We supply cutting machines to steel fabricators, who now flame-cut much of their plate and then grind the edges.
They need a hydraulic guillotine shear with a numerically controlled back gauge, worked by one operator.

1. We expect to sell 60 machines a year.
2. It cuts standard plate 2500 mm wide and 3 to 16 mm thick, with a tensile strength up to 450 MPa, in one stroke. In the thickest plate it keeps up two cuts a minute.
3. Narrow strips from plate up to 6 mm thick should come off with little twist. The operator resets the blade clearance for each thickness without tools.
4. It trims strips up to 70 mm wide off plates longer than the machine, in successive strokes. Side guards may come off for this.
5. A powered stop sets cut lengths from 30 to 700 mm, to within 0.2 mm. It survives a 400 kg plate arriving at 0.3 m/s. Cutting to a scribed line must also be possible.
6. The plate must not shift during the cut, and clamping must leave no marks.
7. Plate is pushed in by hand at 700 to 900 mm above the floor. Cut pieces leave at the rear.
8. From the front, fingers must not reach the clamping or cutting zone (ISO 13857). Anyone entering from the rear stops the stroke. The blade must not fall if power fails or a pipe bursts.
9. With its guards it fits a bay 3.8 m wide, 2.7 m deep and 2.7 m high. The customers' cranes lift 12 t.
10. The supply is 400 V three-phase, fused at 40 A. The hall is indoors, with scale dust in the air.

**Design reasoning**

**How hard the plate pushes back**

A raked blade cuts only a short length at a time, so rake sets the force. At 3° the thickest plate needs 0.75 × 450 × 16² / (2 tan 3°) = 825 kN. At 1.5° it needs twice that. A steep blade twists narrow strips, though, so a fixed rake fails either the thick plate or the thin strips. I make the rake adjustable from 0.5° to 3°. At 0.5°, 6 mm plate needs 0.75 × 450 × 36 / (2 tan 0.5°) = 696 kN, within the same force.

The blades are 2540 mm long. At full rake the upper edge starts 200 mm above the lower one at its high end, so a 210 mm stroke crosses it by 10 mm.

**A beam that can tilt**

A swinging beam on a fixed pivot is simple, but it fixes the rake. I guide a straight-moving beam on rollers and hang it from two cylinders, one near each end. Its track leans 1.5°, so square blades get their relief and all four edges of each can be used.

The beam is an 80 mm plate with a 40 mm shelf behind it, closed to a box by ribs and sloping plates. The rods push 120 mm behind the edge, a couple of 825 × 0.12 = 99 kNm. The upper rear rollers, 512 mm above the lower ones, take it with 193 kN, less what the blades' parting thrust relieves. For a thrust of 15 to 25% of the cutting force, no roller carries more than about 140 kN. Sprung front rollers press the beam against them.

The rake also pushes the beam sideways with 825 × tan 3° = 43 kN. A track roller in the beam's left end, rated at 66 kN, carries this to a hardened rail, so the piston rods don't.

**Keeping both ends level**

The load travels from one cylinder to the other during each cut. Cylinders fed in parallel would let the easier end run ahead. I connect them in series: oil from under the left piston drives the right one. Bores of 275 and 220 mm with a 165 mm rod give equal areas, since 275² − 165² = 220². Adding or draining oil between them changes the rake.

Each rod pin must carry all 825 kN in turn. A plain 100 mm pin in 42CrMo4 sees 412,500 × 56 / 98,200 = 235 MPa in bending.

**Pressure within a 40 A supply**

The left piston works against the cut, the holding valves (109 kN) and the lifting oil (166 kN): 1100 kN / 59,400 mm² = 185 bar, or about 190 at the pump. The relief valve is set to 210.

One pump giving 72 l/min at that pressure would need 72 × 190 / 600 = 23 kW of oil power, some 50 A. A two-stage pump idles its second stage in heavy cuts. The remaining 46 l/min needs 14.6 kW of oil power, or some 16.5 kW with the pump's losses, which a 15 kW motor gives for ten seconds.

An accumulator lifts the beam. Counterbalance valves screwed straight into the cylinders' rod ports hold it if a pipe bursts.

**An open throat in each housing**

Trimming long plates needs housings open past the cutting line. The throat is 80 mm deep. Behind it stands 720 × 60 mm of S235, where the opening load gives about 79 MPa before the corners concentrate it. A 60 mm doubler inside lowers that to about 50 MPa. I estimate 160 MPa at the corner, against a yield of 215.

**Setting the blade gap**

Eccentrics that carry the upper rear rollers tip the beam about the lower ones. A throw of 4.6 mm swung 20° each way moves the edge by 0.8 mm, for a gap of 0.05 to 1.65 mm. A handwheel and a 40:1 worm cover this in 7.8 turns.

**Clamping, stopping and sighting**

Twelve plungers with nylon pads clamp first. A sequence valve holds the beam back until they have 60 bar, about 8 kN each after their springs.

The back gauge hangs from the beam on two rails, and two ball screws drive it. As the beam descends its leaning track, the stop also backs away, by 210 × sin 1.5° = 5.5 mm, and frees the cut piece. Disc springs behind the stop take 400 kg at 0.3 m/s: 18 J, or about 5 mm at an average 3.7 kN. For scribed lines, lamps throw a wire's shadow along the cutting edge.

**Hands at the front, people at the back**

A clear screen leaves a feed slot 20 mm high that begins 125 mm before the pads; ISO 13857 asks for 120. At the rear, a light curtain with 30 mm resolution needs 2000 × 0.1 + 8 × (30 − 14) = 328 mm for a stop in 0.1 s. It stands 390 mm behind the gauge's motor.

**Making sixty a year**

Frame and beam are welded from cut S235 plate, stress-relieved, then milled on the seats that must align. This needs no patterns, but every such seat must stay open to the cutter. Pins, rollers, plungers and cylinder parts are turned; the guide rollers and their tracks are hardened and ground. Guards and cabinets are laser-cut and bent. Blades are D2 in half lengths. Motors, pump, valves, accumulator, ball screws, rails, seals and electrics are bought.

**Order of assembly**

Weld and machine the frame; fit lower blades, hold-downs and gap shaft with its links, and lay the main wiring. Lower the finished cylinders in from above. Bring the beam in from the rear, raise it and pin the rods. Fit the rear rollers and join the links to the eccentrics, then load the front rollers. Gauge, power unit, pipes, guards, cabinet and control box follow.

**Check against the brief**

The model still lacks the pedal and throat changes in point 4, the closing plate in point 8 and the screw covers in point 10.

1. Volume: not shown. The processes need no dedicated tooling, but hours and cost per machine are to be worked out.
2. Cutting force: not shown. Against the 825 kN needed, 942 kN are available over the left rod; over the right one, a 290 bar relief valve between the cylinders limits it to about 900. That 9% in hand rests on the assumed factor of 0.75, and blunt blades need more, so the force must be measured with worn blades before release. Strength at the throat's corners: to be tested, once fatigue at the doubler's weld has been worked out. Rate: about 2.7 cuts a minute by calculation; to be tested, as the return speed is an estimate.
3. Tool-free gap setting: met. Strip twist: to be tested. I estimate that the gap opens by 0.9 mm at mid-length in the heaviest cut, so it is set to 1.3 mm for 16 mm plate. It then reaches 2.2 mm, 14% of the thickness; if trial cuts show burrs there, beam and table must be stiffened.
4. Trimming: the 80 mm throat meets the depth at table height, but not lower down: a full cut presses the strip 2500 × tan 3° = 131 mm down, and the 110 mm radius of the lower corner stops a 70 mm strip after about 86 mm. That corner must be cut lower and its stress worked out again before release. The joins between strokes are to be tested, and the open sides need care. With a side guard off, a hand can reach the blades through the throat, so before release the pedal needs a fixed place for trimming, out of reach of both throats, and letting go of it must stop the beam.
5. Gauge range: met, 20 to 800 mm. Accuracy: to be tested; one encoder pulse is 0.01 mm. Impact: met by calculation, with 5 of the 10 mm of recoil. Scribed lines: to be tested, as the shadow may be soft and falls 1 to 2 mm before the edge, depending on thickness. The stop doesn't lift, so no piece behind the blade can exceed 800 mm.
6. Grip and marking: to be tested.
7. Height: met, 780 mm. Rear exit: met by a chute sloping 31°.
8. Front reach: missed. The feed slot itself meets the standard, though it leaves only 3 mm over a 16 mm plate, so bowed plates will catch. But 34 mm stay open between the feed rollers and the table, and a hand can reach the pads from below; a removable plate between the rear feed rollers and the blade seat must close the way up before release. For bowed plates, the buyer must say before release whether they can be flattened first, as a higher slot would have to begin 850 mm before the pads. Rear stop: to be tested, as the stopping time is assumed. Nothing senses a person already inside; the restart key must go with whoever enters. Beam holding: to be tested.
9. Space: met with the cabinet shut, 3345 × 2362 × 2367 mm. Its door sweeps out to about 3.85 m in all, so it must open into a gangway, which the buyer has yet to confirm. Mass: specified at 8.9 t with oil, but the pieces add up to about 10.1 t. Both meet 12 t; weigh the first machine.
10. Supply: met, about 35 A in the heaviest cut. Dust: to be tested. The rods have wipers and the cabinet's vents have filters, but the gauge's ball screws run uncovered and need regular cleaning; covers must be added before release.

design.py (build123d, millimetres) builds the pieces and their assembly, and ends with product, the parts list, where each made piece names the folder of its shop programs. Its other words: bodies: what moves as one, the first standing still; joins: how the copies of a body hold; joints: a tree, each at 0 in the pose drawn; stops: copies that meet at the end of a range; loops: pins that close a linkage; couples: gears, screws, belts and cables; followers: pushed along until they touch; springs: their two ends; cables: drawn only; order: each copy with the way it comes from, and how far; show: about six seconds of the product at work; along: threaded on before the wire is fixed; beside: lies by the product; carries: the load of its use; yearly: how many are made in a year; spec: the ratings, loads, sizes and flows of such a product; drives: what moves each axis; tools: tool points with their payload; unit: two parts of one bought reducer or screw; harnesses: wires and cables with their ends, holds and runs, cut to length; fills: oil, gas, sand, potting or vacuum in a vessel, not drawn. Part 1 of 11:

FILE: design.py
"""Hydraulic variable-rake guillotine shear with NC back gauge, 16 x 2500 mm.

The origin lies on the floor under the middle of the lower cutting edge. Wall, beam, guides, cylinders and back gauge
lean forward about that edge: their y and z are given upright, and HEAD leans them.
"""
import math
from functools import cache

from build123d import *


SIDES = (-1, 1)  # left, right
LEFT, RIGHT, FRONT, REAR, DOWN, UP = (-1, 0, 0), (1, 0, 0), (0, -1, 0), (0, 1, 0), (0, 0, -1), (0, 0, 1)
ORIGIN = (0, 0, 0)
CUT = Mode.SUBTRACT

# ---- Cutting line
WORK_Z = 780  # top of the lower blade
LEAN = 1.5  # the beam's track leans forward, which gives square blades their relief
GAP = 0.85  # between the blades, in the middle of its range
RAKE, LEAST_RAKE = 3, 0.5
STROKE = 210
EDGE_Z = 913  # middle of the upper cutting edge
BLADE_L, BLADE_H, BLADE_T = 1270, 80, 25
BLADE_BOLTS, BLADE_PITCH, BOLT_SUNK = 7, 195, 1
BOLT_D, BOLT_L, BOLT_HEAD, BOLT_SLOT = 16, 120, 33.6, (4, 4)  # slotted countersunk blade bolts
ADJUSTERS = 27

# ---- Frame
INSIDE, HOUSING_T = 1410, 60  # from the middle to a housing's inner face
OUTSIDE = INSIDE + HOUSING_T
HOUSING_H, HOUSING_FRONT, HOUSING_REAR = 2020, -215, 800
OVERHANG_Y, OVERHANG_Z = 950, (1150, 1500)  # the housings reach back under the power unit
TOE_Y, KNEE = -300, (-385, 395)
THROAT, THROAT_Z, THROAT_R = 80, 870, (110, 80)  # lower and upper radius
# A doubler inside each housing holds the throat to 160 MPa in the heaviest cut: thickness, and its outline round the throat
DOUBLER_T, DOUBLER = 60, [(-25, 1020), (70, 1020), (220, 860), (220, 560), (120, 460), (0, 500)]
TOW_HOLE, TOW_D = (-278, 225), 60
TABLE_L, TABLE_W, TABLE_T, TABLE_Z = 3040, 450, 60, 690
TABLE_REBATE = (35, 5)  # under its ends, clear of the throat's radius
BED_T, BED_Z = 60, 10
WEB_T, WEB_SLOPE, WEB_Z = 20, 22, 70
WEB_HOLE_D, WEB_HOLE_PITCH, WEB_HOLE_UP = 260, 830, 315
GUSSET_T, SNIPE = 20, 30  # ribs in the lower box
SEAT_L, SEAT_W, SEAT_EDGE = 2650, 120, 4
BAR_Y, BAR_Z = (-175, -35), (1000, 1070)  # hold-down bar
GALLERY_D = 25
WALL_Y, WALL_T, WALL_Z = -150, 30, (1074, 2030)
WALL_BACK = WALL_Y + WALL_T
CROWN_Y, CROWN_T, CROWN_Z = 360, 30, (1660, 1932)
SADDLE_X, SADDLE_T = 850, 80  # cylinder seats
DECK_T, DECK_Z = 10, 1730
SHELF_T, SHELF_Z, SHELF_LIP = 10, 1680, 100  # power shelf
TIE, TIE_WALL, TIE_AT = 80, 8, (650, 50)  # rear tie
FOOT_W, FOOT_L, FOOT_H, FOOT_EDGE, FOOT_Y = 110, 120, 50, 6, (-170, 620)
LEVEL_SCREW_AT, ANCHOR_AT = (65, -20), (45, 30)
LUG_R, LUG_HOLE, LUG_T, LUG_Y, LUG_Z, LUG_TAIL = 75, 76, 40, 130, 2038, 270
BOSS_D, BOSS_L, BOSS_BORE = 180, 60, 115
COVER_W, COVER_H, COVER_Z, COVER_SCREWS = 200, 125, 1154, (182, 105)  # access cover
SIGNS = {"Caution plate": (-1243, 1505, 190, 82), "Warning plate": (1243, 1557, 246, 166)}  # x, z, width, height
SIGN_T, SIGN_INSET = 1, 6
CHUTE_T, CHUTE_Z = 8, 470
CHUTE_RIB_T, CHUTE_RIB_H, CHUTE_RIB_PITCH = 10, 70, 650

# ---- Table and guards
FEED_D, FEED_BORE, FEED_X, FEED_Y = 56, 36, 622, (-350, -245)  # the rear rollers lie under the finger screen's front edge
FEED_SPAN, FEED_BRACKET_T, FEED_BRACKET_Y, FEED_AXLE, FEED_SCREW_Y = 780, 30, (-383, -162), 20, (-298, -195)
FEED_Z = WORK_Z - FEED_D / 2
ARM_PAD, ARM_PAD_X, ARM_PAD_Y = (70, 40, 25), (-1210, 0, 1210), (-335, -185)  # seats for front support arms
POST_W, POST_T, POST_Z, POST_X = 45, 20, (843, 1035), (32, 1374)
GUARD_BAR_D, GUARD_BAR_Z, POST_SCREW_Z = 16, (860, 900, 940, 980), 1020
# A clear screen behind the bars leaves a feed slot 20 high, which begins 125 before the hold-downs' pads
SCREEN_T, SCREEN_FRONT, SCREEN_LIP, SCREEN_PLAY, SCREEN_SCREW_Z, FEED_SLOT = 5, -250, (25, 30), 5, 920, 20
SCREEN_SCREW = (8, 11), 10, (16, 3.8), (2, 1.9)  # DIN 923: thread and its length, shoulder, head, slot
SILL_L, SILL_T, SILL_Z, SILL_X, SILL_SLOT = 400, 6, WORK_Z - 1, 1244, (84, 16)  # the slot's floor beside the rollers
THROAT_GUARD_Y, THROAT_GUARD_Z = (-228, 190), (700, 905)
THROAT_SCREWS = ((-180, 890), (172, 890), (172, 640))
WIRE_AT = (-10, 885)  # shadow wire, in line with the lamps and the cutting edge
# The light barrier across the rear stands 390 behind the gauge's motor; a hand at 2 m/s, a stop in 0.1 s and beams 30 apart ask for 330
BARRIER_Y, BARRIER_TUBE, BARRIER_WALL, BARRIER_PLATE_T, BARRIER_SCREWS = 1800, 40, 5, 10, 80
BARRIER_ROOTS = ((HOUSING_REAR, 190), (OVERHANG_Y, 1590))
FENCE_T, FENCE_GAP, FENCE_FLANGE, FENCE_SCREW_Z = 2, 15, (36, (255, 1120)), (450, 1080)  # a fence closes each side, from housing to post
FENCE_SLOT, FENCE_GRID, ARM_TIE_Y = (220, 20), (45, 250, 17, 5), (950, 1250, 1550)  # its slots' pitches and counts; cable ties round the lower arm
CURTAIN_Z, CURTAIN_SCREWS, CURTAIN_SOCKET = 905, 1266, (0, -627, 20)
REAR_BOX, REAR_BOX_Z, REAR_BOX_SCREWS, REAR_BOX_PITCH = (68, 106, 53), 1000, 122, 46  # emergency stop and reset key behind the left post
LAMP_X, LAMP_Y, LAMP_Z, LAMP_L, LAMP_SCREWS = 650, -28, 1180, 800, 828  # they shine down between hold-down bar and beam
LAMP_ARM = (20, 12, 12)  # width, height, end behind the screw

# ---- Hold-downs
HOLD_X = [side * x for side in SIDES for x in (146, 342, 538, 734, 936, 1155)[::side]]
HOLD_Y, HOLD_STROKE, HOLD_BORE = -85, 40, 45
HOLD_FLANGE, HOLD_SCREWS = (120, 90, 35), (96, 66)
HOLD_BODY_D, HOLD_BODY_L, HOLD_FOOT_D, HOLD_FOOT_H = 62, 128, 80, 28
HOLD_ROOF, HOLD_PLUNGER_L, HOLD_SEAL_Z, HOLD_SPIGOT, HOLD_PAD_T, HOLD_BUFFER_T = 15, 154, 134, 60, 8, 4
HOLD_SPRING_D, HOLD_WIRE, HOLD_PITCH, HOLD_COILS = 86, 10, 12, 8.75
HOLD_SPRING_FREE = (HOLD_COILS + 1) * HOLD_WIRE  # coil on coil
HOLD_SPRING_GRIP = 1  # it is wound so much narrower than it sits on the collars, and drawn as it sits
PAD_SINK = (12, 4.5)  # for the head of the pad's screw
COLLAR_D, COLLAR_L, COIL_GROOVE = 73, 20, (6, 60)  # the spring's ends screw onto collars: the groove's floor and angle

# ---- Blade beam, behind the wall
BEAM_L, BEAM_T, BEAM_TOP = 2600, 80, 1650
BLADE_PROUD, PROUD_H = 1, 170  # the face that passes the lower blade is milled back behind the upper one, up to this height over the edge
LEDGE_Y, LEDGE_Z, LEDGE_T = 520, 1200, 40  # the beam's rear shelf
RIB_X, RIB_T, RIB_Y = (-980, -490, 0, 490, 980), 20, 500
BACK_T, BACK_Y, BACK_Z = 15, 480, 1625  # sloping plates between the ribs close the beam to a box: foot on the shelf, top on the beam plate
BRACE_Z = 975  # braces under the shelf back the blade down to here
GUIDE_X, GUIDE_T = 1243, 60
WEAR_W, WEAR_L, WEAR_T = 110, 300, 15
WEAR_SCREWS, WEAR_HOLE, WEAR_SINK = (30, 270), 11, (19, 11)
CHEEK_Y, CHEEK_Z = (160, 220), 1320
PIN_Z, PIN_D, PIN_DEEP = 1540, 100, 60  # each rod pin takes the whole cutting force as the cut passes under it
SLIDE_BLOCK, SLIDE_PLAY, BLOCK_EDGE = 140, 3, 2.5
KEEPER_SCREWS, KEEPER_T = 180, 10

# ---- Guide rollers
ROLLER_D, ROLLER_W, ROLLER_Y, ROLLER_Z, ROLLER_PIN = 160, 60, 400, (1040, 1552), 80
FRONT_ROLLER_D, FRONT_ROLLER_Z, FRONT_PIN, FRONT_PIN_L, PIN_GROOVE = 120, 1270, 45, 136, (5, 2)
FRONT_ROLLER_Y = -WEAR_T - FRONT_ROLLER_D / 2
CAP_FLANGE_D, CAP_FLANGE_T, CAP_FLANGE_PCD = 272, 35, 242
CAP_BODY_D, CAP_BODY_L, CAP_SPIGOT_D, CAP_BORE, CAP_GUIDE = 216, 75, 180, 150, (-80, 20)
CAP_COVER_D, CAP_COVER_T, CAP_COVER_PCD, CAP_STEM = 224, 25, 184, 63
DISCS, DISC_D, DISC_T, DISC_FITTED = 8, 125, 5, 7.5  # DIN 2093 B 125, 8.5 free: 14 kN
FORK_NOSE, FORK_KEY, FORK_WAY_X, FORK_WAY_D = 34, (8, 7, 18), 52, 8
PIN_HEAD_T, WASHER_T, WASHER_PCD = 12, 8, 52
NIPPLE_Z = 1453
SIDE_ROLLER, SIDE_ROLLER_AT, SIDE_SLOT = (40, 90, 32), (30 - BEAM_L / 2, 44), (32.4, 112, 78)  # NUTR 40 90 in the beam's left end, level with the rod pins
SIDE_RAIL_W, SIDE_RAIL_L, SIDE_RAIL_Z, SIDE_RAIL_SCREWS, SIDE_RAIL_HOLE, SIDE_RAIL_SINK = 50, 340, PIN_Z - STROKE / 2, 290, 17.5, (26, 40)
LINK_NOTCH = (65, 12, (1425, 1515))  # the gap gear's link passes behind the rail: depth, corner radius, heights
GREASE_PIPE_D, GREASE_PIPE_BEND, GREASE_LINE, UNION_SEAT = 6, 18, (ORIGIN, (0, 57, 0), (0, 57, -119)), 8

# ---- Blade gap gear
THROW, SWING, LEVER_L, LEVER_T, LINK_PIN, CRANK_HUB = 4.6, 20, 135, 24, 16, (70, 50)
CRANK_L, CRANK_SWING = 80, 35  # shorter than the eccentrics' levers, so that the handwheel takes some 80 N a hand
LEVER_X = INSIDE - BOSS_L - LEVER_T - 0.2
JOURNAL_D, ECCENTRIC_KEY = 100, (16, 10, 25)
CROSS_PIN, CRANK_PIN_AT, WHEEL_PIN_AT = 12, 37, 35
STEADY_X, STEADY_SCREWS = 250, 78
SHAFT_D, SHAFT_Y, SHAFT_Z = 40, -57, ROLLER_Z[1]
MODULE, TEETH, WORM_D, WORM_L, WORM_SEAT, WHEEL_W = 4, 40, 40, 70, 52, 30
BUSH_SCREW, BUSH_SCREW_R = 10, 20  # a set screw locks each worm bush: its size, and its tip from the axis
WORM_X, WORM_Z = -1537, SHAFT_Z - (MODULE * TEETH + WORM_D) / 2
CASE_W, CASE_Y, CASE_Z, CASE_END_T, CASE_STRIP_T, CASE_COVER_T = 120, (HOUSING_FRONT, 65), (1378, 1663), 20, 10, 6
WHEEL_HUB_D, STOP_PIN, STOP_PIN_DEEP, STOP_R, STOP_SLOT = 115, 16, 30, 44, (16.6, 11)  # the stop pin runs in an arc in the wheel's hub
HANDWHEEL_D, HANDWHEEL_RIM, DIAL_D = 195, 28, 98
HANDWHEEL_HUB, DIAL_SEAT, DIAL_SCREW_Z = (44, 24), (DIAL_D + 0.2, 38), 44  # diameter and height of hub and seat
SCALE_AT, SCALE = (-INSIDE - 78, CASE_Z[1] - 54), (150, 58)
TICKS, TICK_ARC, TICK_R, TICK_DROP = 11, 56, (108, 122), 105

# ---- Cylinders: the large one's rod side has the area of the small piston
CYLINDER_X, CYLINDER_Y, CYLINDER_Z = 1113, 120, (1900, 2360)
LARGE, SMALL = (360, 275), (280, 220)  # outside
ROD_D, ROD_THREAD, ROD_HEAD_D, ROD_FLATS = 165, (100, 3), 180, 72
EYE_D, EYE_W, EYE_BALL, EYE_CLIP = 150, 55, (130, 70), (155, 4.15)  # bearing GE 100; the groove is that of DIN 472
PISTON_RING, PISTON_SCREW_R = (140, 4), 60  # an O-ring and a locking screw bear on the rod's shoulder
BARREL_END, PISTON_H, GLAND_L, GLAND_FLANGE_T = 60, 70, 120, 30
GLAND_SCREWS = {LARGE: (20, 16), SMALL: (16, 20)}  # size, count; the glands stop the pistons at full pressure
FLANGE, FLANGE_HOLE = (490, 400, 80), 33
FLANGE_BEVEL = (7, 12)  # for the welds to the barrel: width, depth
FLANGE_BOLTS = [(x, y) for x in (-122, 122) for y in (-165, 165)] + [(-210, 0), (210, 0)]
PORT_Z, PORT_FLAT, BLEED_AT = (2038, 2330), 3, 25  # the bleed screw stands so many degrees from the top port
ROD_SIDE_WAY, ROOF_WAY, BLEED_WAY = 14, 16, 6
FLANGE_EYE, FLANGE_EYES = 16, [(-200, -120), (200, 120)]  # threads for eye bolts
PISTON_Z = CYLINDER_Z[1] - BARREL_END - PISTON_H

# ---- Back gauge
GAUGE, GAUGE_RANGE, OVERTRAVEL = 500, (20, 800), 10
STOP_L, STOP_T, STOP_H, STOP_Z, STOP_TUBE, STOP_WALL = 2500, 20, 235, 710, 60, 5
PUSH_Z = WORK_Z - 5
ARM_X, ARM_Y, ARM_W, ARM_H, ARM_WALL = 750, (150, 1282), 120, 60, 10
TONGUE_W, TONGUE_T, TONGUE_GROOVE = 90, 10, 4  # a milled tongue on each arm lies in a groove under the beam's shelf
ARM_TOP = LEDGE_Z + TONGUE_GROOVE - TONGUE_T
ARM_Z = ARM_TOP - ARM_H
RAIL_BED_W, RAIL_BED_T, RAIL_BED_TAIL, SHOULDER_W, SHOULDER_H = 110, 14, 90, 7, 4
RAIL_Z = ARM_Z - RAIL_BED_T
ARM_SCREWS, ARM_ACCESS = [(x, y) for x in (-32, 32) for y in (210, 490)], 20
RAIL_W, RAIL_L, RAIL_Y, RAIL_HOLES, RAIL_PITCH = 28, 1040, 705, 13, 80  # rail 30
BLOCK_H, BLOCK_SCREWS, BLOCK_PITCH = 42, (72, 52), 100  # flange block 30
SCREW_D, SCREW_LEAD, SCREW_Z = 32, 10, 1030
CARRIAGE, CARRIAGE_BACK = (110, 200, 85), 290
DROP_W, DROP_T = 45, 80  # the post and its weld stand between the heads of the carriage's screws
PUSH_D, PUSH_BORE, PUSH_PLAY, PUSH_NUT, PUSH_THREAD = 40, 30, 0.3, 24, 66
# Twelve disc springs on each push rod, 51.6 free, press with 2.4 kN; 400 kg of plate at 0.3 m/s on one side alone takes 5 of the recoil and 5 kN
RECOIL, RECOIL_DISC, RECOIL_STACK, RECOIL_FLOOR = 10, (30.5, 60), 48, 8
CARRIAGE_Y = GAUGE + CARRIAGE_BACK
HANGER_W, HANGER_DROP, FRONT_HANGER_T, REAR_HANGER_T, HANGER_SCREWS = 110, 45, 30, 50, 84
BUFFER, BUFFER_FOOT = (34, 50, 20), (80, 8)  # its nose meets the ball nut's flange inside the screws' heads
THRUST_W, BEARING_SEAT, NUT_SEAT = 20.6, 52, 50
GEARBOX_RATIO, GEARBOX_CENTRES = 10, 40  # worm box 040
GEARBOX_FLANGE, GEARBOX_SQUARE, GEARBOX_PCD, GEARBOX_RECESS = 67, 95, 87, (60, 4)  # its output flange FA
GEARBOX_INPUT = 90  # to the motor's flange
GEARBOX_Y = ARM_Y[1] + GEARBOX_FLANGE
TIE_SHAFT_D, TIE_SHAFT_WALL, TIE_SHAFT_L = 50, 2, 1210  # it whirls at about 4000 rpm, and runs at 2800
TIE_END_L, TIE_END_SPIGOT, TIE_STUB, TIE_KEY, WORM_STUB = 44, 20, (14, 27), (5, 5, 20), 85
TIE_JAWS = dict(d=40, hub=25, gap=16, air=2, eye=18, jaws=3)  # jaw coupling 19, at each end of the tie shaft
SHROUD, SHROUD_WALL, SHROUD_L, SHROUD_EAR, SHROUD_SCREWS, SHROUD_SINK = 80, 5, 1396, 37, 1440, (11, 13)  # a square tube covers tie shaft and couplings

# ---- End sensors
SENSOR_D, SENSOR_GAP, SENSOR_T, SENSOR_W, SENSOR_SCREWS, SENSOR_FOOT = 30, 5, 5, 46, 26, 60
# They switch when the beam's top edge is some 5 under their middle, and their threads set that: top of stroke, least rake, full rake, end of cut
BEAM_SENSORS = [(-CYLINDER_X, 1645), (100, 1602), (CYLINDER_X, 1645), (CYLINDER_X, 1450)]
GAUGE_SENSOR_Y = [end + CARRIAGE_BACK + side * (CARRIAGE[1] + OVERTRAVEL) / 2 for end, side in zip(GAUGE_RANGE, SIDES)]  # they switch halfway to the buffers

# ---- Power unit
TANK_X, TANK_Y, TANK_H, TANK_T, TANK_RIM, GASKET_T = (-40, 1130), (420, 930), 370, 4, 35, 2
TANK_L, TANK_W = TANK_X[1] - TANK_X[0], TANK_Y[1] - TANK_Y[0]
FILTER_AT, DRAIN_AT, LEVEL_AT, BREATHER_AT, BAFFLE_Y = (-425, 147), (450, 36), (-300, 245), (400, 170), 70  # from the middle of its floor
FILTER_HOLE, FILTER_SCREWS, FILTER_FOOT, FILTER_PORT = 130, 175, 9, (0, -95, 42)
PUMP_AT, BELL_L, BELL_SCREWS = (-280, 650, 1897), 208, (90, 300)
SUCTION_D, SUCTION_Z, STUB_BORE, STUB_SHOULDER, STUB_THREAD = 50, 1780, 38, 11, 20  # the oil is drawn at 1.1 m/s
ELBOW_BEND, ELBOW_REACH, ELBOW_BORE = 45, 90, 42
MANIFOLD_X, MANIFOLD_Y, MANIFOLD_W, MANIFOLD_H = (-410, 350), 150, 130, 120
STATION_X = (-250, 15, 240)  # main, rake and accumulator valves
MANIFOLD_SCREWS = [(x, y) for x in (-120, 130) for y in (-50, 50)]
WORK_DEEP, GALLERY_DEEP, RETURN_DEEP = 28, 85, 76
P_Y, T_Y, A_Y = 16, -14, -30
P_D, T_D, A_D = GALLERY_BORES = 18, 30, 16
TAPPING_X, COCK_REACH, COCK_W = -330, 45, 28  # a gauge behind a cock reads the pump's pressure
# ISO 4401 faces: ports, their diameter, bolts, their size; then length, width, height, coil, its length, sandwich plate
NG10 = dict(ports={"P": (0, 16.7), "A": (-10.3, 1.6), "B": (10.3, 1.6), "T": (-23.8, -9.5), "T1": (23.8, -9.5)}, port=11,
            bolts=[(x, y) for x in (-27, 27) for y in (-23, 23)], bolt=6, body=(92, 70, 68), coil=(63, 102), plate=50)
NG6 = dict(ports={"P": (-1.25, 10.4), "A": (7.55, 0), "B": (-9.95, 0), "T": (-1.25, -10.4)}, port=7,
           bolts=[(20.25, -15.5), (-20.25, -16.25), (-20.25, 16.25), (20.25, 15.5)], bolt=5, body=(65, 46, 46), coil=(45, 74), plate=40)
PRECHARGE, LIFT, LIFT_RELIEF = 45, (50, 100), 120  # bar: the accumulator's nitrogen, its oil with the beam up and down, its relief valve
SEQUENCE, SETTING, LINK_RELIEF, HOLDING = 60, 50, 290, 20  # bar: before the beam starts, for rake and charge, the most between the cylinders, at the rod ports
MAIN_RELIEF, UNLOADING, LINE_LOSS = 210, 100, 5  # bar: at the pump, where its second stage goes idle, lost on the way to the cylinder in a cut
STACK_SCREW_L = 170  # through a valve and its sandwich plates
ACCUMULATOR_AT, SAFETY_BLOCK, BAND_Z, BAND_SCREWS = (1285, 760, 1480), 90, (1740, 1850), 280
PIPE_D, RETURN_D = 25, 35
TUBE, LINK_TUBE, RETURN_TUBE = (PIPE_D, 3, 50), (PIPE_D, 4, 50), (RETURN_D, 2, 85)  # diameter, wall, radius of the bends
PIPE_CLAMP, PIPE_CLAMP_X, PIPE_CLAMP_SCREWS = (30, 50, 18), 540, 33  # DIN 3015, size 3
G14, G34, G114, G112, G2 = (13.16, 1.337), (26.44, 1.814), (41.91, 2.309), (47.8, 2.309), (59.61, 2.309)  # pipe threads: major diameter, pitch
PORT_DEEP, PORT_RING = 18, (27, 35, 2)  # thread and sealing ring of a G3/4 port
# Banjo couplings; the height takes in a sealing ring at each end, and the tube ends at the seat
BANJO = dict(port=G34, deep=PORT_DEEP, ring=PORT_RING, tube=PIPE_D, height=50, axis=26, seat=38, body=48, nut=41, head=36, bore=17)
RETURN_BANJO = dict(port=G114, deep=22, ring=(42.5, 52, 2), tube=RETURN_D, height=72, axis=36, seat=54, body=72, nut=50, head=55, bore=32)
CAVITY_THREAD, CAVITY, CAVITY_PORT = (26.99, 2.117), ((25, 35), (22.22, 47)), (15, 27)  # cartridge size 12, 1 1/16-12 UN: bores and side port, with their depths
HOLDING_L, HOLDING_FLATS = 60, 41  # a load-holding valve stands in each cylinder's rod port
M10X1 = (10, 1)  # grease nipples
THREADS = (M10X1, G14, G34, G114, CAVITY_THREAD)

# ---- Control box and cabinet
BOX_X, BOX_Z, BOX_L, BOX_T = -662, 1380, 490, 2
BOX_SECTION = [(0, 0), (-55, 0), (-110, 74), (-65, 319), (0, 319)]
BOX_SCREWS, BOX_PORT = [(x, z) for x in (-180, 180) for z in (140, 250)], (-110, 45)
PANEL, PANEL_WINDOW = (450, 204, 2), (412, 168)
PANEL_SCREWS = [(x, y) for x in (-214, 0, 214) for y in (-92, 92)]
NC_AT, NC_FACE, NC_BODY, NC_DEEP = (-97, -2), (198, 150), (180, 134), 45
# The controller's sockets for plug-in terminals 3.81: place, way out, poles
NC_SOCKETS = {"beam": ((-45, -NC_BODY[1] / 2, -25), FRONT, 12), "gauge": ((15, -NC_BODY[1] / 2, -25), FRONT, 10),
              "cabinet": ((55, -50, -NC_DEEP), DOWN, 14), "panel": ((70, -20, -NC_DEEP), DOWN, 5)}
DEVICE_AT, DEVICE_PITCH, DEVICE_DEEP = (44, 55), (44.5, 55), 48
DEVICE_HOLE, DEVICE_NOTCH = 22.5, (3.2, 24.1)  # 22 hole of IEC 60947-5-1; its notch keeps a device from turning
KEY_EYE, KEY_EYE_D, KEY_RING, SPARE_KEY_L = (0, -6, 29), 4, (14, 1.2), 30  # a spare key hangs from each key on a ring
DEVICES = [["Lamp lens", "Key barrel", "Green button", "Red button"],
           ["Selector knob", "Selector knob", "Black button", "Black button"],
           ["Black button", "Black button", "Key barrel", "Stop mushroom"]]
CABINET_Y, CABINET_Z, CABINET_D, CABINET_W, CABINET_H, CABINET_T = 330, 1084, 195, 560, 850, 2
CABINET_RIM, CABINET_SCREWS = 25, [(y, z) for y in (45, 330) for z in (45, 815)]
DOOR_D, HINGE_Z, HINGE_SCREWS, LOCK_AT = 22, (143, 703), (13, 24), (508, 425)
DUCT_W, DUCT_Y, DUCT_Z = 140, 230, (1560, 1755)
VENT_Z, VENT_W, VENT_CUT, VENT_H, VENT_DEEP = (130, 720), 148.5, 124, 16, 18  # filters in the rear wall
FAN_W, FAN_T, FAN_HUB, FAN_BLADES = 119, 25, 44, 7  # behind the upper one
SEAL_W, SEAL_T, SEAL_SQUEEZE = 15, 6, 2  # a lip round the opening presses into a foam strip in the door
HANDLE_HOLE, HANDLE_SCREWS = 40, 48  # of the isolator
EARTH_AT, SHELL_STUD, DOOR_STUD = (18, 390), (-130, 290), (90, 440)
STUD_FLANGE, EARTH_LUG_T = 2, 1.2  # the lug lies between a stud's flange and its nut
PEDAL_AT, PEDAL_PIVOT, PEDAL_SWING = (-OUTSIDE - 110, 830, 0), (0, 53, 26), 3.3  # parked under the cabinet

# ---- Mounting plate, seen from the door: u runs to the right from its middle, and v up from the cabinet's floor
PLATE_W, PLATE_V, PLATE_T, PLATE_OFF, PLATE_INSET = 490, (70, 720), 2, 15, 12
WIRE_W, TERMINAL_DEEP = 25, 8  # the wires run so far before the plate
TRUNKING_W, TRUNKING_H, TRUNKING_SLOT, TRUNKING_PITCH = 40, 60, 10, 20
RISER_U, LANE_V = -225, (115, 325, 505, 635)
# Wiring ducts: length, and the middle of each
TRUNKING = {"Riser duct": (430, [(RISER_U, 310)]), "Middle duct": (430, [(11, LANE_V[1])]), "Upper duct": (430, [(11, LANE_V[2])]),
            "Lower duct": (240, [(-84, LANE_V[0])]), "Field duct": (240, [(118, LANE_V[3])])}
DIN_RAILS = {"Long DIN rail": (430, [(12, 220), (12, 415)]), "Short DIN rail": (340, [(57, 570)])}
INVERTER_AT = (-168, 640)
# Rail devices: width, height, depth, grams, what is bought, upper terminals, lower terminals
RAIL_DEVICES = {
    "Isolator": (70, 85, 75, 350, "door-coupled isolator 3-pole 63 A 400 V", "2 4 6", "1 3 5"),
    "Pump breaker": (53.4, 85, 73.5, 360, "circuit breaker 3-pole D40 400 V", "1 3 5", "2 4 6"),
    "Gauge breaker": (53.4, 85, 73.5, 330, "circuit breaker 3-pole C6 400 V", "1 3 5", "2 4 6"),
    "Control breaker": (35.6, 85, 73.5, 220, "circuit breaker 2-pole C4 400 V", "1 3", "2 4"),
    "Power supply": (60, 125, 118.5, 900, "rail power supply 400 V to 24 V 10 A 240 W", "M1 M2 P1 P2", "PE L1 L2"),
    "Safety relay": (22.5, 100, 120.5, 200, "two-channel safety relay 24 V, monitored reset, 2 NO", "A1 S12 S22 13 23", "A2 S34 14 24"),
    "Contactor": (45, 85, 102.5, 530, "contactor 3-pole 25 A, 1 NO 1 NC, coil 24 V DC", "1 3 5 13 21 A1", "2 4 6 14 22 A2"),
    "Overload relay": (45, 80, 95, 250, "thermal overload relay 16 to 20 A on a rail base", "1 3 5 95", "2 4 6 96"),
    "Star delta timer": (22.5, 90, 90, 120, "star-delta timer 24 V", "A1 18 28", "A2"),
    "Valve relay": (16, 80, 70, 60, "interface relay 24 V 8 A", "11 14", "A1 A2"),
    "Earth terminals": (30.6, 58, 50, 100, "3 earth terminals 10 mm2 for rail 35", "1 2 3", "1a 2a 3a"),
    "Branch earth terminals": (32.8, 58, 50, 100, "4 earth terminals 6 mm2 for rail 35", "1 2 3 4", "1a 2a 3a 4a"),
    "Motor terminals": (57.4, 48, 47, 110, "6 rail terminals 6 mm2 and an earth terminal", "1 2 3 4 5 6 7", "1a 2a 3a 4a 5a 6a 7a"),
    "Pedal terminals": (36.4, 48, 47, 60, "6 rail terminals 2.5 mm2 and an earth terminal", "1 2 3 4 5 6 7", "1a 2a 3a 4a 5a 6a 7a"),
    "Fan terminals": (13, 48, 56, 25, "fuse terminal 1 A and a rail terminal 2.5 mm2", "1 2", "1a 2a"),
    "Terminal block": (20.8, 48, 47, 30, "4 rail terminals 2.5 mm2", "1 2 3 4", "1a 2a 3a 4a"),
    "Terminal pair": (10.4, 48, 47, 15, "2 rail terminals 2.5 mm2", "1 2", "1a 2a"),
    "End clip": (9.5, 50, 36, 12, "end clip for rail 35, with clamp screw", "", ""),
}
# What stands on each rail between its end clips, from the left, with the tags of the circuit
RAIL_ROWS = [
    {"Power supply": "G1", "Control breaker": "Q4 Q3", "Gauge breaker": "Q2", "Pump breaker": "Q1", "Isolator": "Q0", "Earth terminals": "XE", "Pedal terminals": "XP",
     "Terminal block": "XR"},
    {"Contactor": "K1 K2 K3", "Overload relay": "F1", "Star delta timer": "K4", "Safety relay": "K5", "Valve relay": "KV1 KV2 KV3 KV4 KV5 KV6", "Branch earth terminals": "XB"},
    {"Fan terminals": "XF", "Motor terminals": "XM", "Terminal block": "XG XC1 XC2 XC3 XC4 XC5 XC6", "Terminal pair": "XV1 XV2 XV3 XV4 XV5 XV6 XL1 XL2 XS"},
]
# Cable glands: thread, cable, u; the pump motor's is in the back wall, the others in the floor
CABLE_GLANDS, MOTOR_GLAND_V = {"Mains gland": (25, 16.6, 100), "Motor gland": (25, 14.7, -60), "Pedal gland": (16, 8.1, 160), "Curtain gland": (16, 5.2, 204)}, 755
COMB_V, COMB_W, COMB_H, COMB_SLOT, COMB_SCREWS = 100, 80, 21, 18, [(-26, -16), (26, -16)]  # the last two cables are tied to a comb
COMB_U = (CABLE_GLANDS["Pedal gland"][2], CABLE_GLANDS["Curtain gland"][2])
FAN_TIES, MOUNT_H = ((-160, 765), (-96, 675)), 5  # the fan's lead is tied to the back wall, then to the plate

# ---- Cable ways
CABLE_HOLE, GROMMET = 60, (40, 32, 44, 2.2)  # hole, bore, flange, its thickness
CABLE_BUSH = (54, 61.5, 66, 2)  # lines the holes in the frame's plates: bore, sleeve, flange, its thickness
BRIDGE_L, BRIDGE_H, BRIDGE_T, BRIDGE_W = 40, 12, 2, 25  # a slice of box tube that is welded on for a cable tie
LANE_Z, VALVE_LANE_Z, DECK_PORT = 1700, 1930, (-662, -78)  # along the back of the wall
LOOP_X, LOOP_Y = -630, 325  # the cables cross to the beam between two ribs

# ---- Fasteners by size: pitch, cap head, socket, across flats, nut height
METRIC = {3: (0.5, 5.5, 2.5, 5.5, 2.4), 4: (0.7, 7, 3, 7, 3.2), 5: (0.8, 8.5, 4, 8, 4.7), 6: (1, 10, 5, 10, 5.2), 8: (1.25, 13, 6, 13, 6.8), 10: (1.5, 16, 8, 16, 8.4),
          12: (1.75, 18, 10, 18, 10.8), 16: (2, 24, 14, 24, 14.8), 20: (2.5, 30, 17, 30, 18), 24: (3, 36, 19, 36, 21.5), 30: (3.5, 45, 22, 46, 25.6)}
CLINCH = {4: (5.4, 7.9, 2), 5: (6.4, 8.7, 2), 6: (8.7, 11, 4)}  # self-clinching nuts: hole, body, its height
CLINCH_HOLE = CLINCH[5][0]  # at the hinges
TIGHT = 0.02  # holes for dowels are reamed so much under size
QUENCH_R, KEYWAY_R = 1, 0.5  # inside corners of hardened pieces, and of their keyways
RUN_OUT = (3, 1.2)  # a grinding wheel's run-out before a shoulder: width, depth
KEYWAYS = {5: (3, 2.3), 8: (4, 3.3), 16: (6, 4.3)}  # DIN 6885 by the key's width: depth in the shaft, in the hub

# ---- Pump motor, as sold
PUMP_MOTOR_P = 350  # flange diameter
PUMP_MOTOR_LA = 15  # flange thickness
PUMP_MOTOR_BOLTS = 300  # bolt circle M
PUMP_MOTOR_HOLES = 4  # holes, the first at 180 / HOLES degrees
PUMP_MOTOR_HOLE = 18.5  # clear hole
PUMP_MOTOR_N = 250  # spigot diameter j6
PUMP_MOTOR_T = 5  # spigot height
PUMP_MOTOR_NECK = 252  # diameter behind the flange
PUMP_MOTOR_D = 42  # shaft diameter
PUMP_MOTOR_E = 110  # shaft length from the flange's face
PUMP_MOTOR_F = 12  # key width
PUMP_MOTOR_GA = 45  # shaft's underside to the key's top
PUMP_MOTOR_KEY = 100  # key length
PUMP_MOTOR_TAP = 16  # centre thread in the shaft's end
PUMP_MOTOR_AC = 314  # housing diameter over the fins
PUMP_MOTOR_LB = 560  # length behind the flange's face
PUMP_MOTOR_AD = 255  # axis to the top of the terminal box
PUMP_MOTOR_BOX = 165  # terminal box width and length

# ---- Gauge motor, as sold
GAUGE_MOTOR_P = 105  # flange diameter
GAUGE_MOTOR_LA = 11  # flange thickness
GAUGE_MOTOR_BOLTS = 85  # bolt circle M, four holes at 45 degrees
GAUGE_MOTOR_HOLE = 6  # thread of the holes
GAUGE_MOTOR_N = 70  # spigot diameter j6
GAUGE_MOTOR_T = 2.5  # spigot height
GAUGE_MOTOR_NECK = 105  # diameter behind the flange
GAUGE_MOTOR_D = 14  # shaft diameter
GAUGE_MOTOR_E = 30  # shaft length from the flange's face
GAUGE_MOTOR_F = 5  # key width
GAUGE_MOTOR_GA = 16  # shaft's underside to the key's top
GAUGE_MOTOR_KEY = 20  # key length
GAUGE_MOTOR_TAP = 5  # centre thread in the shaft's end
GAUGE_MOTOR_AC = 138  # housing diameter over the fins
GAUGE_MOTOR_LB = 213  # length behind the flange's face
GAUGE_MOTOR_AD = 112  # axis to the top of the terminal box
GAUGE_MOTOR_BOX = 94  # terminal box width and length

# ---- Pump, as sold
PUMP_SPIGOT = 50.8  # pilot diameter
PUMP_SP = 5  # pilot height
PUMP_BOLTS = [[42, 49.2], [42, -49.2], [-86, 49.2], [-86, -49.2]]  # flange bolts, x and y
PUMP_HOLE = 11  # bolt hole or slot width
PUMP_FT = 18  # flange thickness
PUMP_D = 21.5  # shaft diameter
PUMP_CONE, PUMP_TAPER = (14, 35), 8  # the shaft tapers 1 in 8 between these heights over the flange face
PUMP_THREAD, PUMP_NUT = (14, 1.5), (22, 8)  # a nut draws the coupling onto the taper: across flats, height
PUMP_E = 47.5  # shaft end from the flange face
PUMP_KEY = 4  # key width
PUMP_BW = 98  # body width at the ports
PUMP_BH = 110  # body height
PUMP_OFF = -22  # middle of the body and ports from the shaft, along x
PUMP_L = 150  # length behind the flange face
PUMP_STAGES = (33, 19)  # cm3 a turn; the first alone makes the heavy cuts
PUMP_REAR = (100, 88, 70)  # the second stage behind the first: height, width, length
PUMP_UNLOADER = (27, 40)  # its cartridge: across flats, height
PUMP_ZP = 75  # ports behind the flange face
PUMP_IN = G114[0]  # suction port
PUMP_OUT = G34[0]  # pressure port

# ---- Coupling, as sold
COUPLING_D = 105  # outside diameter
COUPLING_L = 140  # overall length
COUPLING_HUB = 56  # length of each hub's bore
COUPLING_GAP = 28  # between the hubs
COUPLING_S = 3.5  # jaw's end to the other hub
COUPLING_EYE = 51  # bore of the spider
COUPLING_N = 4  # jaws on each hub
COUPLING_BORE = 42  # bore as drawn, H7; bored to order
COUPLING_KW = 12  # keyway width
COUPLING_KT = 3.3  # keyway depth
COUPLING_SCREW_Z = 28  # a set screw over the motor's key
COUPLING_CONE, COUPLING_SINK = 22, 36  # the pump's hub: length of the taper, and the counterbore for the nut
PUMP_JAWS = dict(d=COUPLING_D, hub=COUPLING_HUB, gap=COUPLING_GAP, air=COUPLING_S, eye=COUPLING_EYE, jaws=COUPLING_N)

# ---- Accumulator, as sold
ACCUMULATOR_D = 226  # shell diameter
ACCUMULATOR_H = 580  # overall height
ACCUMULATOR_PORT = 59.61  # oil port, female pipe thread, major diameter
ACCUMULATOR_NECK = 100  # port body diameter
ACCUMULATOR_NL = 95  # port body length

# ---- Level gauge, as sold
LEVEL_GAUGE_C = 127  # bolts apart
LEVEL_GAUGE_L = 159  # length
LEVEL_GAUGE_W = 35  # width
LEVEL_GAUGE_T = 22  # depth off the wall
LEVEL_GAUGE_BOLT = 12  # bolt thread
LEVEL_GAUGE_BL = 21  # bolt length behind the seat

# ---- Inverter, as sold
INVERTER_W = 105  # width
INVERTER_H = 143  # height
INVERTER_D = 158  # depth
INVERTER_HX = 93  # holes apart across
INVERTER_HY = 131  # holes apart upright
INVERTER_HOLE = 5  # screw hole
INVERTER_SINK = 55  # depth of the heat sink

# ---- Pedal with an emergency stop on a post, as sold
PEDAL_W, PEDAL_L, PEDAL_H = 90, 120, 34  # treadle
HOOD_W, HOOD_L, HOOD_H, HOOD_T = 132, 150, 125, 3
PEDAL_BOX, PEDAL_POST_D, PEDAL_POST_Z, PEDAL_SOCKET = (90, 56, 120), 22, 670, 15  # the post stands in the terminal box behind the hood
PEDAL_POST_Y = (HOOD_L + PEDAL_BOX[1]) / 2
PEDAL_STOP_BOX = (68, 68, 62)
PEDAL_OUTLET = (0, HOOD_L / 2 + PEDAL_BOX[1] + 24, 30)


# ======== Frames of reference and features that many pieces share

HEAD = Pos(0, GAP, WORK_Z) * Rot(LEAN, 0, 0) * Pos(0, 0, -WORK_Z)


def point(frame, at=ORIGIN):
    return tuple((frame * Pos(*at)).position)


def leaned(x, y, z):
    """A point of the leaning head, in the product's frame."""
    return point(HEAD, (x, y, z))


def heading(frame, way):
    return tuple(Vector(point(frame, way)) - Vector(point(frame)))


def aim(at, way, across=None):
    """The place at a point whose z runs along way."""
    return Plane(at, across or (REAR if way[0] else RIGHT), way).location


def sloping(run, climb):
    """Turns y up or down a slope."""
    return Rot(math.degrees(math.atan2(climb, run)), 0, 0)


def corners(across, along):
    return [(i * across / 2, k * along / 2) for i in SIDES for k in SIDES]


def circle_of(count, diameter, start=0):
    return [polar(diameter / 2, start + 360 * k / count) for k in range(count)]


def row_of(count, pitch):
    return [(k - (count - 1) / 2) * pitch for k in range(count)]


def polar(radius, angle):
    return radius * math.cos(math.radians(angle)), radius * math.sin(math.radians(angle))


def rise(run, angle):
    return run * math.tan(math.radians(angle))


def span(ends):
    return ends[1] - ends[0]


def middle(ends):
    return (ends[0] + ends[1]) / 2


def outline(points):
    """A polygon; a third number rounds that corner."""
    if sum(a[0] * b[1] - b[0] * a[1] for a, b in zip(points, points[1:] + points[:1])) < 0:
        points = points[::-1]
    with BuildSketch() as sketch:
        Polygon(*[p[:2] for p in points], align=None)
        for u, v, radius in (p for p in points if len(p) == 3):
            fillet(sketch.vertices().sort_by_distance((u, v, 0))[0], radius)
    return sketch.sketch


def mirrored(half):
    """An outline that is the same on both sides of its second axis."""
    return outline(half + [(-u, *rest) for u, *rest in half[::-1]])


def folded(points, thickness, radius):
    """The section of a bent sheet: the points run along one face, and the metal lies to their left."""
    spots = [Vector(*p) for p in points]
    normals = [Vector(0, 0, 1).cross((b - a).normalized()) for a, b in zip(spots, spots[1:])]
    near, far = [], []
    for spot, before, after in zip(spots, normals[:1] + normals, normals + normals[-1:]):
        other = spot + (before + after) * (thickness / (1 + before.dot(after)))
        turn = before.cross(after).Z
        radii = [(), ()] if abs(turn) < 1e-6 else [(radius + thickness,), (radius,)][::1 if turn > 0 else -1]
        near.append((spot.X, spot.Y, *radii[0]))
        far.append((other.X, other.Y, *radii[1]))
    return outline(near + far[::-1])


def slab(plane, sketch, start, end, mode=Mode.ADD):
    """Extrudes a sketch from start to end along the plane's normal."""
    extrude(plane.offset(start) * sketch, end - start, dir=plane.z_dir, mode=mode)


def turned(profile, mode=Mode.ADD):
    """Revolves a profile of (diameter, z) about z."""
    revolve(Plane.XZ * outline([(d / 2, *rest) for d, *rest in profile]), Axis.Z, mode=mode)


def block(xs, ys, zs, mode=Mode.ADD):
    """A box; each size is (from, to), or a width about zero."""
    ends = [sorted(size) if isinstance(size, tuple) else (-size / 2, size / 2) for size in (xs, ys, zs)]
    with Locations(tuple(map(middle, ends))):
        Box(*map(span, ends), mode=mode)


def rounds(points, way, diameter, length, mode=Mode.ADD):
    with Locations(*[aim(at, way) for at in points]):
        Cylinder(diameter / 2, length, align=(Align.CENTER, Align.CENTER, Align.MIN), mode=mode)


def holes(points, way, diameter, depth, counterbore=None):
    rounds(points, way, diameter, depth, CUT)
    if counterbore:
        rounds(points, way, *counterbore, CUT)


def drill_point(at, way, diameter):
    with Locations(aim(at, way)):
        Cone(diameter / 2, 0, rise(diameter / 2, 31), align=(Align.CENTER, Align.CENTER, Align.MIN), mode=CUT)


def thread_of(size):
    """Major diameter and pitch."""
    return size if isinstance(size, tuple) else (size, METRIC[size][0])


def tap_drill(size):
    diameter, pitch = thread_of(size)
    return round(diameter - pitch, 1) if diameter < 14 else round(2 * (diameter - pitch)) / 2


def tapped(points, way, size, depth):
    """Blind threads, drilled three pitches deeper."""
    diameter, pitch = thread_of(size)
    holes(points, way, tap_drill(size), depth + 3 * pitch, (diameter, depth))


def ring_groove(floor, face, start, width):
    turned([(floor, start), (face, start), (face, start + width), (floor, start + width)], CUT)


def hexagon(flats):
    return outline(circle_of(6, flats / math.cos(math.radians(30))))


def on_face(spots, z):
    return [(x, y, z) for x, y in spots]


def make_ring(bore, outside, length):
    """Bearing rings, spacers and washers."""
    with BuildPart() as ring:
        turned([(bore, 0), (outside, 0), (outside, length), (bore, length)])
    return ring.part


def make_bush(bore, outside, length, groove_at=None, edge=1):
    """Has a lead-in for pressing at both ends, and a grease groove in the bore."""
    end = [(bore, edge), (bore + 2 * edge, 0), (outside - 1.5, 0), (outside, 2)]
    with BuildPart() as bush:
        turned(end + [(d, length - z) for d, z in end[::-1]])
        ring_groove(bore + 2, bore, (groove_at or length / 2) - 2.5, 5)
    return bush.part


def make_parallel_key(size, rounded):
    """DIN 6885, form A if rounded, else B; it lies along x on z = 0."""
    width, height, length = size
    with BuildPart() as key:
        with BuildSketch():
            (SlotOverall if rounded else Rectangle)(length, width)
        extrude(amount=height)
        chamfer(key.faces().sort_by(Axis.Z)[0].edges(), KEYWAY_R + 0.1)
    return key.part


def make_seal(seat, face, length):
    """Sits on the diameter seat and slides on the diameter face; its lip is drawn free."""
    lip = face + 0.14 * (face - seat)
    with BuildPart() as seal:
        turned([(seat, 0), (face, 0), (lip, 0.35 * length), (lip, 0.65 * length), (face, length), (seat, length)])
    return seal.part


def make_pin(diameter, length, edge=1):
    with BuildPart() as pin:
        rounds([ORIGIN], UP, diameter, length)
        chamfer(pin.edges().filter_by(GeomType.CIRCLE), edge)
    return pin.part


@cache
def make_fastener(name):
    standard, size = name.split()
    d, length = ([int(n) for n in size.lstrip("M").split("x")] + [0])[:2]
    if standard == "ISO2338":
        return make_pin(d, length, 0.5)
    if standard == "ISO7089":
        return make_ring(d + 1, 2 * d - 2, 3)
    _, head, socket, flats, height = METRIC[d]
    tip = [(0, -length), (d - 1, -length), (d, 0.5 - length)]
    with BuildPart() as fastener:
        if standard == "ISO4032":
            turned([(d, 0), (flats, 0), (1.2 * flats, 0.06 * flats), (1.2 * flats, height - 0.06 * flats), (flats, height), (d, height)])
            slab(Plane.XY, hexagon(flats), 0, height, Mode.INTERSECT)
        elif standard == "ISO4762":
            turned(tip + [(d, 0), (head, 0), (head, 0.9 * d), (head - 0.2 * d, d), (0, d)])
            slab(Plane.XY, hexagon(socket), 0.45 * d, d, CUT)
        elif standard == "ISO7380":
            turned(tip + [(d, 0), (1.75 * d, 0), (1.75 * d, 0.1 * d), (1.5 * d, 0.35 * d), (d, 0.55 * d), (0, 0.55 * d)])
            slab(Plane.XY, hexagon(0.62 * d), 0.15 * d, d, CUT)
        elif standard == "ISO10642":
            turned(tip + [(d, -0.55 * d), (2.1 * d, 0), (0, 0)])
            slab(Plane.XY, hexagon(0.62 * d), -0.35 * d, 0, CUT)
        else:
            turned(tip + [(d, 0), (0, 0)])
            if standard == "ISO4017":
                slab(Plane.XY, hexagon(flats), 0, 0.65 * d)
            if standard == "ISO4026":
                slab(Plane.XY, hexagon(d / 2), -0.5 * d, 0, CUT)
    return fastener.part


# ======== Frame

BLADE_BOLT_X = [side * BLADE_L / 2 + x for side in SIDES for x in row_of(BLADE_BOLTS, BLADE_PITCH)]
ADJUSTER_X = row_of(ADJUSTERS, BLADE_PITCH / 2)
FEED_BRACKET_X = [side * FEED_X + x for side in SIDES for x in row_of(2, FEED_SPAN + FEED_BRACKET_T)]
UNDER_TABLE = TABLE_Z - TABLE_T
THROAT_CORNERS = [(THROAT, THROAT_Z, THROAT_R[1]), (THROAT, UNDER_TABLE, THROAT_R[0])]
THROAT_CUT = [(HOUSING_FRONT, THROAT_Z), *THROAT_CORNERS, (HOUSING_FRONT, UNDER_TABLE)]
SHELF_Y = leaned(0, CROWN_Y + CROWN_T, SHELF_Z - 20)[1]
SCALE_SCREWS = [(x, 0) for x in row_of(2, SCALE[0] - 2 * SIGN_INSET)]
CHUTE_RUN, CHUTE_DROP = TIE_AT[0] - 25, TIE_AT[1] + TIE / 2 - CHUTE_Z


def sign_screws(name):
    return corners(*[size - 2 * SIGN_INSET for size in SIGNS[name][2:]])

def make_housing(side):
    face, inward = side * HOUSING_T / 2, (-side, 0, 0)
    with BuildPart() as housing:
        slab(Plane.YZ, outline([
            (TOE_Y, 0), (HOUSING_REAR, 0), (HOUSING_REAR, OVERHANG_Z[0], 100), (OVERHANG_Y, OVERHANG_Z[1]), (OVERHANG_Y, HOUSING_H),
            (leaned(0, HOUSING_FRONT, HOUSING_H)[1], HOUSING_H), (leaned(0, HOUSING_FRONT, THROAT_Z)[1], THROAT_Z),
            *THROAT_CORNERS, (KNEE[0], UNDER_TABLE), KNEE]), -HOUSING_T / 2, HOUSING_T / 2)
        holes([(face, *TOW_HOLE)], inward, TOW_D, HOUSING_T)
        holes([leaned(face, ROLLER_Y, z) for z in ROLLER_Z], inward, BOSS_BORE, HOUSING_T, (BOSS_BORE + 20, PIN_HEAD_T))
        holes([leaned(face, SHAFT_Y, SHAFT_Z)], inward, SHAFT_D + 10, HOUSING_T)
        tapped([(face, y, z) for y, z in THROAT_SCREWS], inward, 6, 12)
        tapped([(0, y, z + v) for y, z in BARRIER_ROOTS for v in row_of(2, BARRIER_SCREWS)], FRONT, 10, 20)
        tapped([(0, HOUSING_REAR, z) for z in FENCE_SCREW_Z], FRONT, 8, 16)
        if side < 0:
            tapped([leaned(-face, SIDE_ROLLER_AT[1], SIDE_RAIL_Z + z) for z in row_of(2, SIDE_RAIL_SCREWS)], LEFT, 16, 30)
            holes([leaned(face, SHAFT_Y, SHAFT_Z + STOP_R)], inward, STOP_PIN - TIGHT, STOP_PIN_DEEP + 2)
            tapped([leaned(SCALE_AT[0] + SCALE_SCREWS[1][0] + INSIDE - face, HOUSING_FRONT, SCALE_AT[1])], heading(HEAD, REAR), 3, 7)
            tapped([(face, CABINET_Y + y, CABINET_Z + z) for y, z in CABINET_SCREWS], inward, 10, 22)
            tapped([(face, CABINET_Y + EARTH_AT[0], CABINET_Z + EARTH_AT[1])], inward, 8, 18)
            holes([(face, CABINET_Y + y, CABINET_Z + z) for y, z in (MOTOR_PORT, TRUNK_PORT)], inward, CABLE_HOLE, HOUSING_T)
        else:
            tapped([(-face, ACCUMULATOR_AT[1] + y, z) for y in row_of(2, BAND_SCREWS) for z in BAND_Z], RIGHT, 10, 20)
    return housing.part


def make_throat_doubler(throated=True):
    """Has the housing's throat, and is welded all round. The shadow wire's screw stands in it."""
    with BuildPart() as doubler:
        slab(Plane.YZ, outline([*DOUBLER, (0, WORK_Z), (DOUBLER[0][0], WORK_Z)]), -DOUBLER_T / 2, DOUBLER_T / 2)
        if throated:
            slab(Plane.YZ, outline(THROAT_CUT), -DOUBLER_T / 2, DOUBLER_T / 2, CUT)
        for side in SIDES:
            tapped([(side * DOUBLER_T / 2, *WIRE_AT)], (-side, 0, 0), 6, 12)
    return doubler.part


def make_bed_plate():
    with BuildPart() as bed:
        block(2 * INSIDE, (-BED_T, 0), (0, UNDER_TABLE - BED_Z))
    return bed.part


def make_table():
    with BuildPart() as table:
        block(TABLE_L, (-TABLE_W, 0), (-TABLE_T, 0))
        for side in SIDES:
            block((side * INSIDE, side * TABLE_L / 2), (-TABLE_REBATE[0], 0), (-TABLE_T, TABLE_REBATE[1] - TABLE_T), CUT)
        tapped([(x, y, 0) for x in FEED_BRACKET_X for y in FEED_SCREW_Y], DOWN, 12, 25)
    return table.part


def make_web():
    """Slopes from the bed plate up to the table and closes the lower box."""
    with BuildPart() as web:
        block(2 * INSIDE, (0, (UNDER_TABLE - WEB_Z) / math.cos(math.radians(WEB_SLOPE))), (0, WEB_T))
        holes([(x, WEB_HOLE_UP, 0) for x in row_of(3, WEB_HOLE_PITCH)], UP, WEB_HOLE_D, WEB_T)
    return web.part


def make_gusset():
    """Ties table, bed plate and web together; its corners clear their seams. The origin is the bed plate's upper front edge."""
    height = UNDER_TABLE - WEB_Z
    web = lambda depth: (-rise(height - depth, WEB_SLOPE), -depth)
    with BuildPart() as gusset:
        slab(Plane.YZ, outline([(0, -SNIPE), (-SNIPE, 0), (web(0)[0] + SNIPE, 0), web(SNIPE), web(height - 150), (0, 150 - height)]), -GUSSET_T / 2, GUSSET_T / 2)
    return gusset.part


def make_blade_seat():
    """The bolts pull the lower blades into the step, and the adjusters between them push back."""
    with BuildPart() as seat:
        slab(Plane.YZ, outline([(0, TABLE_Z - WORK_Z), (0, -BLADE_H), (-BLADE_T, -BLADE_H), (-BLADE_T, 0), (SEAT_EDGE - SEAT_W, 0), (-SEAT_W, -SEAT_EDGE),
                                (-SEAT_W, TABLE_Z - WORK_Z)]), -SEAT_L / 2, SEAT_L / 2)
        holes([(x, -SEAT_W, -BLADE_H / 2) for x in BLADE_BOLT_X], REAR, 17.5, SEAT_W, (44, 22))
        holes([(x, -BLADE_T, -BLADE_H / 2) for x in ADJUSTER_X], FRONT, 24, SEAT_W, (25, 55))
    return seat.part


def make_hold_down_bar():
    """A gallery, gun-drilled and plugged at both ends, feeds all twelve hold-downs from the port in the middle."""
    height = span(BAR_Z)
    with BuildPart() as bar:
        block(2 * INSIDE, (BAR_Y[0] - HOLD_Y, BAR_Y[1] - HOLD_Y), (0, height))
        holes([(-INSIDE, 0, height / 2)], RIGHT, GALLERY_D, 2 * INSIDE)
        holes([(x, 0, 0) for x in HOLD_X], UP, 10, height / 2)
        holes([(0, 0, height)], DOWN, tap_drill(G34), height / 2, (G34[0], 18))
        tapped([(x + u, v, 0) for x in HOLD_X for u, v in corners(*HOLD_SCREWS)], UP, 12, 24)
        tapped([(side * x, BAR_Y[0] - HOLD_Y, POST_SCREW_Z - BAR_Z[0]) for side in SIDES for x in POST_X], REAR, 10, 20)
    return bar.part


def make_gallery_plug():
    return make_pin(GALLERY_D - 0.1, 25)


def make_front_wall():
    """Lies flat, the outer face up; y is the height above its lower edge."""
    low = WALL_Z[0]
    caps = [(side * GUIDE_X, FRONT_ROLLER_Z - low) for side in SIDES]
    with BuildPart() as wall:
        block(2 * INSIDE, (0, span(WALL_Z)), (-WALL_T, 0))
        with BuildSketch():
            with Locations((0, COVER_Z - low)):
                RectangleRounded(COVER_W - 40, COVER_H - 35, 20)
        extrude(amount=-WALL_T, mode=CUT)
        holes(on_face(caps, 0), DOWN, CAP_SPIGOT_D, WALL_T)
        holes([(BOX_X + BOX_PORT[0], BOX_Z + BOX_PORT[1] - low, 0)], DOWN, CABLE_HOLE, WALL_T)
        holes([(x + u, y + v, 0) for x, y in caps for u, v in circle_of(6, CAP_FLANGE_PCD, 30)], DOWN, 12, WALL_T)
        for z, way in ((0, DOWN), (-WALL_T, UP)):
            holes([(x, NIPPLE_Z - low, z) for x, _ in caps], way, tap_drill(M10X1), WALL_T, (M10X1[0], 10))
        tapped([(x + u, z - low + v, 0) for name, (x, z, *_) in SIGNS.items() for u, v in sign_screws(name)], DOWN, 3, 7)
        tapped([(u, COVER_Z - low + v, 0) for u, v in corners(*COVER_SCREWS)], DOWN, 6, 12)
        tapped([(BOX_X + u, BOX_Z - low + v, 0) for u, v in BOX_SCREWS], DOWN, 6, 12)
        tapped([(STEADY_X + HOUSING_T / 2, SHAFT_Z - low + v, -WALL_T) for v in row_of(2, STEADY_SCREWS)], UP, 12, 18)
        tapped([(x - SENSOR_FOOT, z - low + v, -WALL_T) for x, z in BEAM_SENSORS for v in row_of(2, SENSOR_SCREWS)], UP, 6, 14)
    return wall.part


def make_crown_plate():
    with BuildPart() as crown:
        block(2 * INSIDE, (0, CROWN_T), (0, span(CROWN_Z)))
    return crown.part


def make_cylinder_seat(side, size):
    with BuildPart() as seat:
        block((side * (SADDLE_X - CYLINDER_X), side * (INSIDE - CYLINDER_X)), (WALL_BACK - CYLINDER_Y, CROWN_Y - CYLINDER_Y), (-SADDLE_T, 0))
        holes([ORIGIN], DOWN, size[0] + 0.2, SADDLE_T)
        holes(on_face(FLANGE_BOLTS, 0), DOWN, 30, SADDLE_T)
    return seat.part
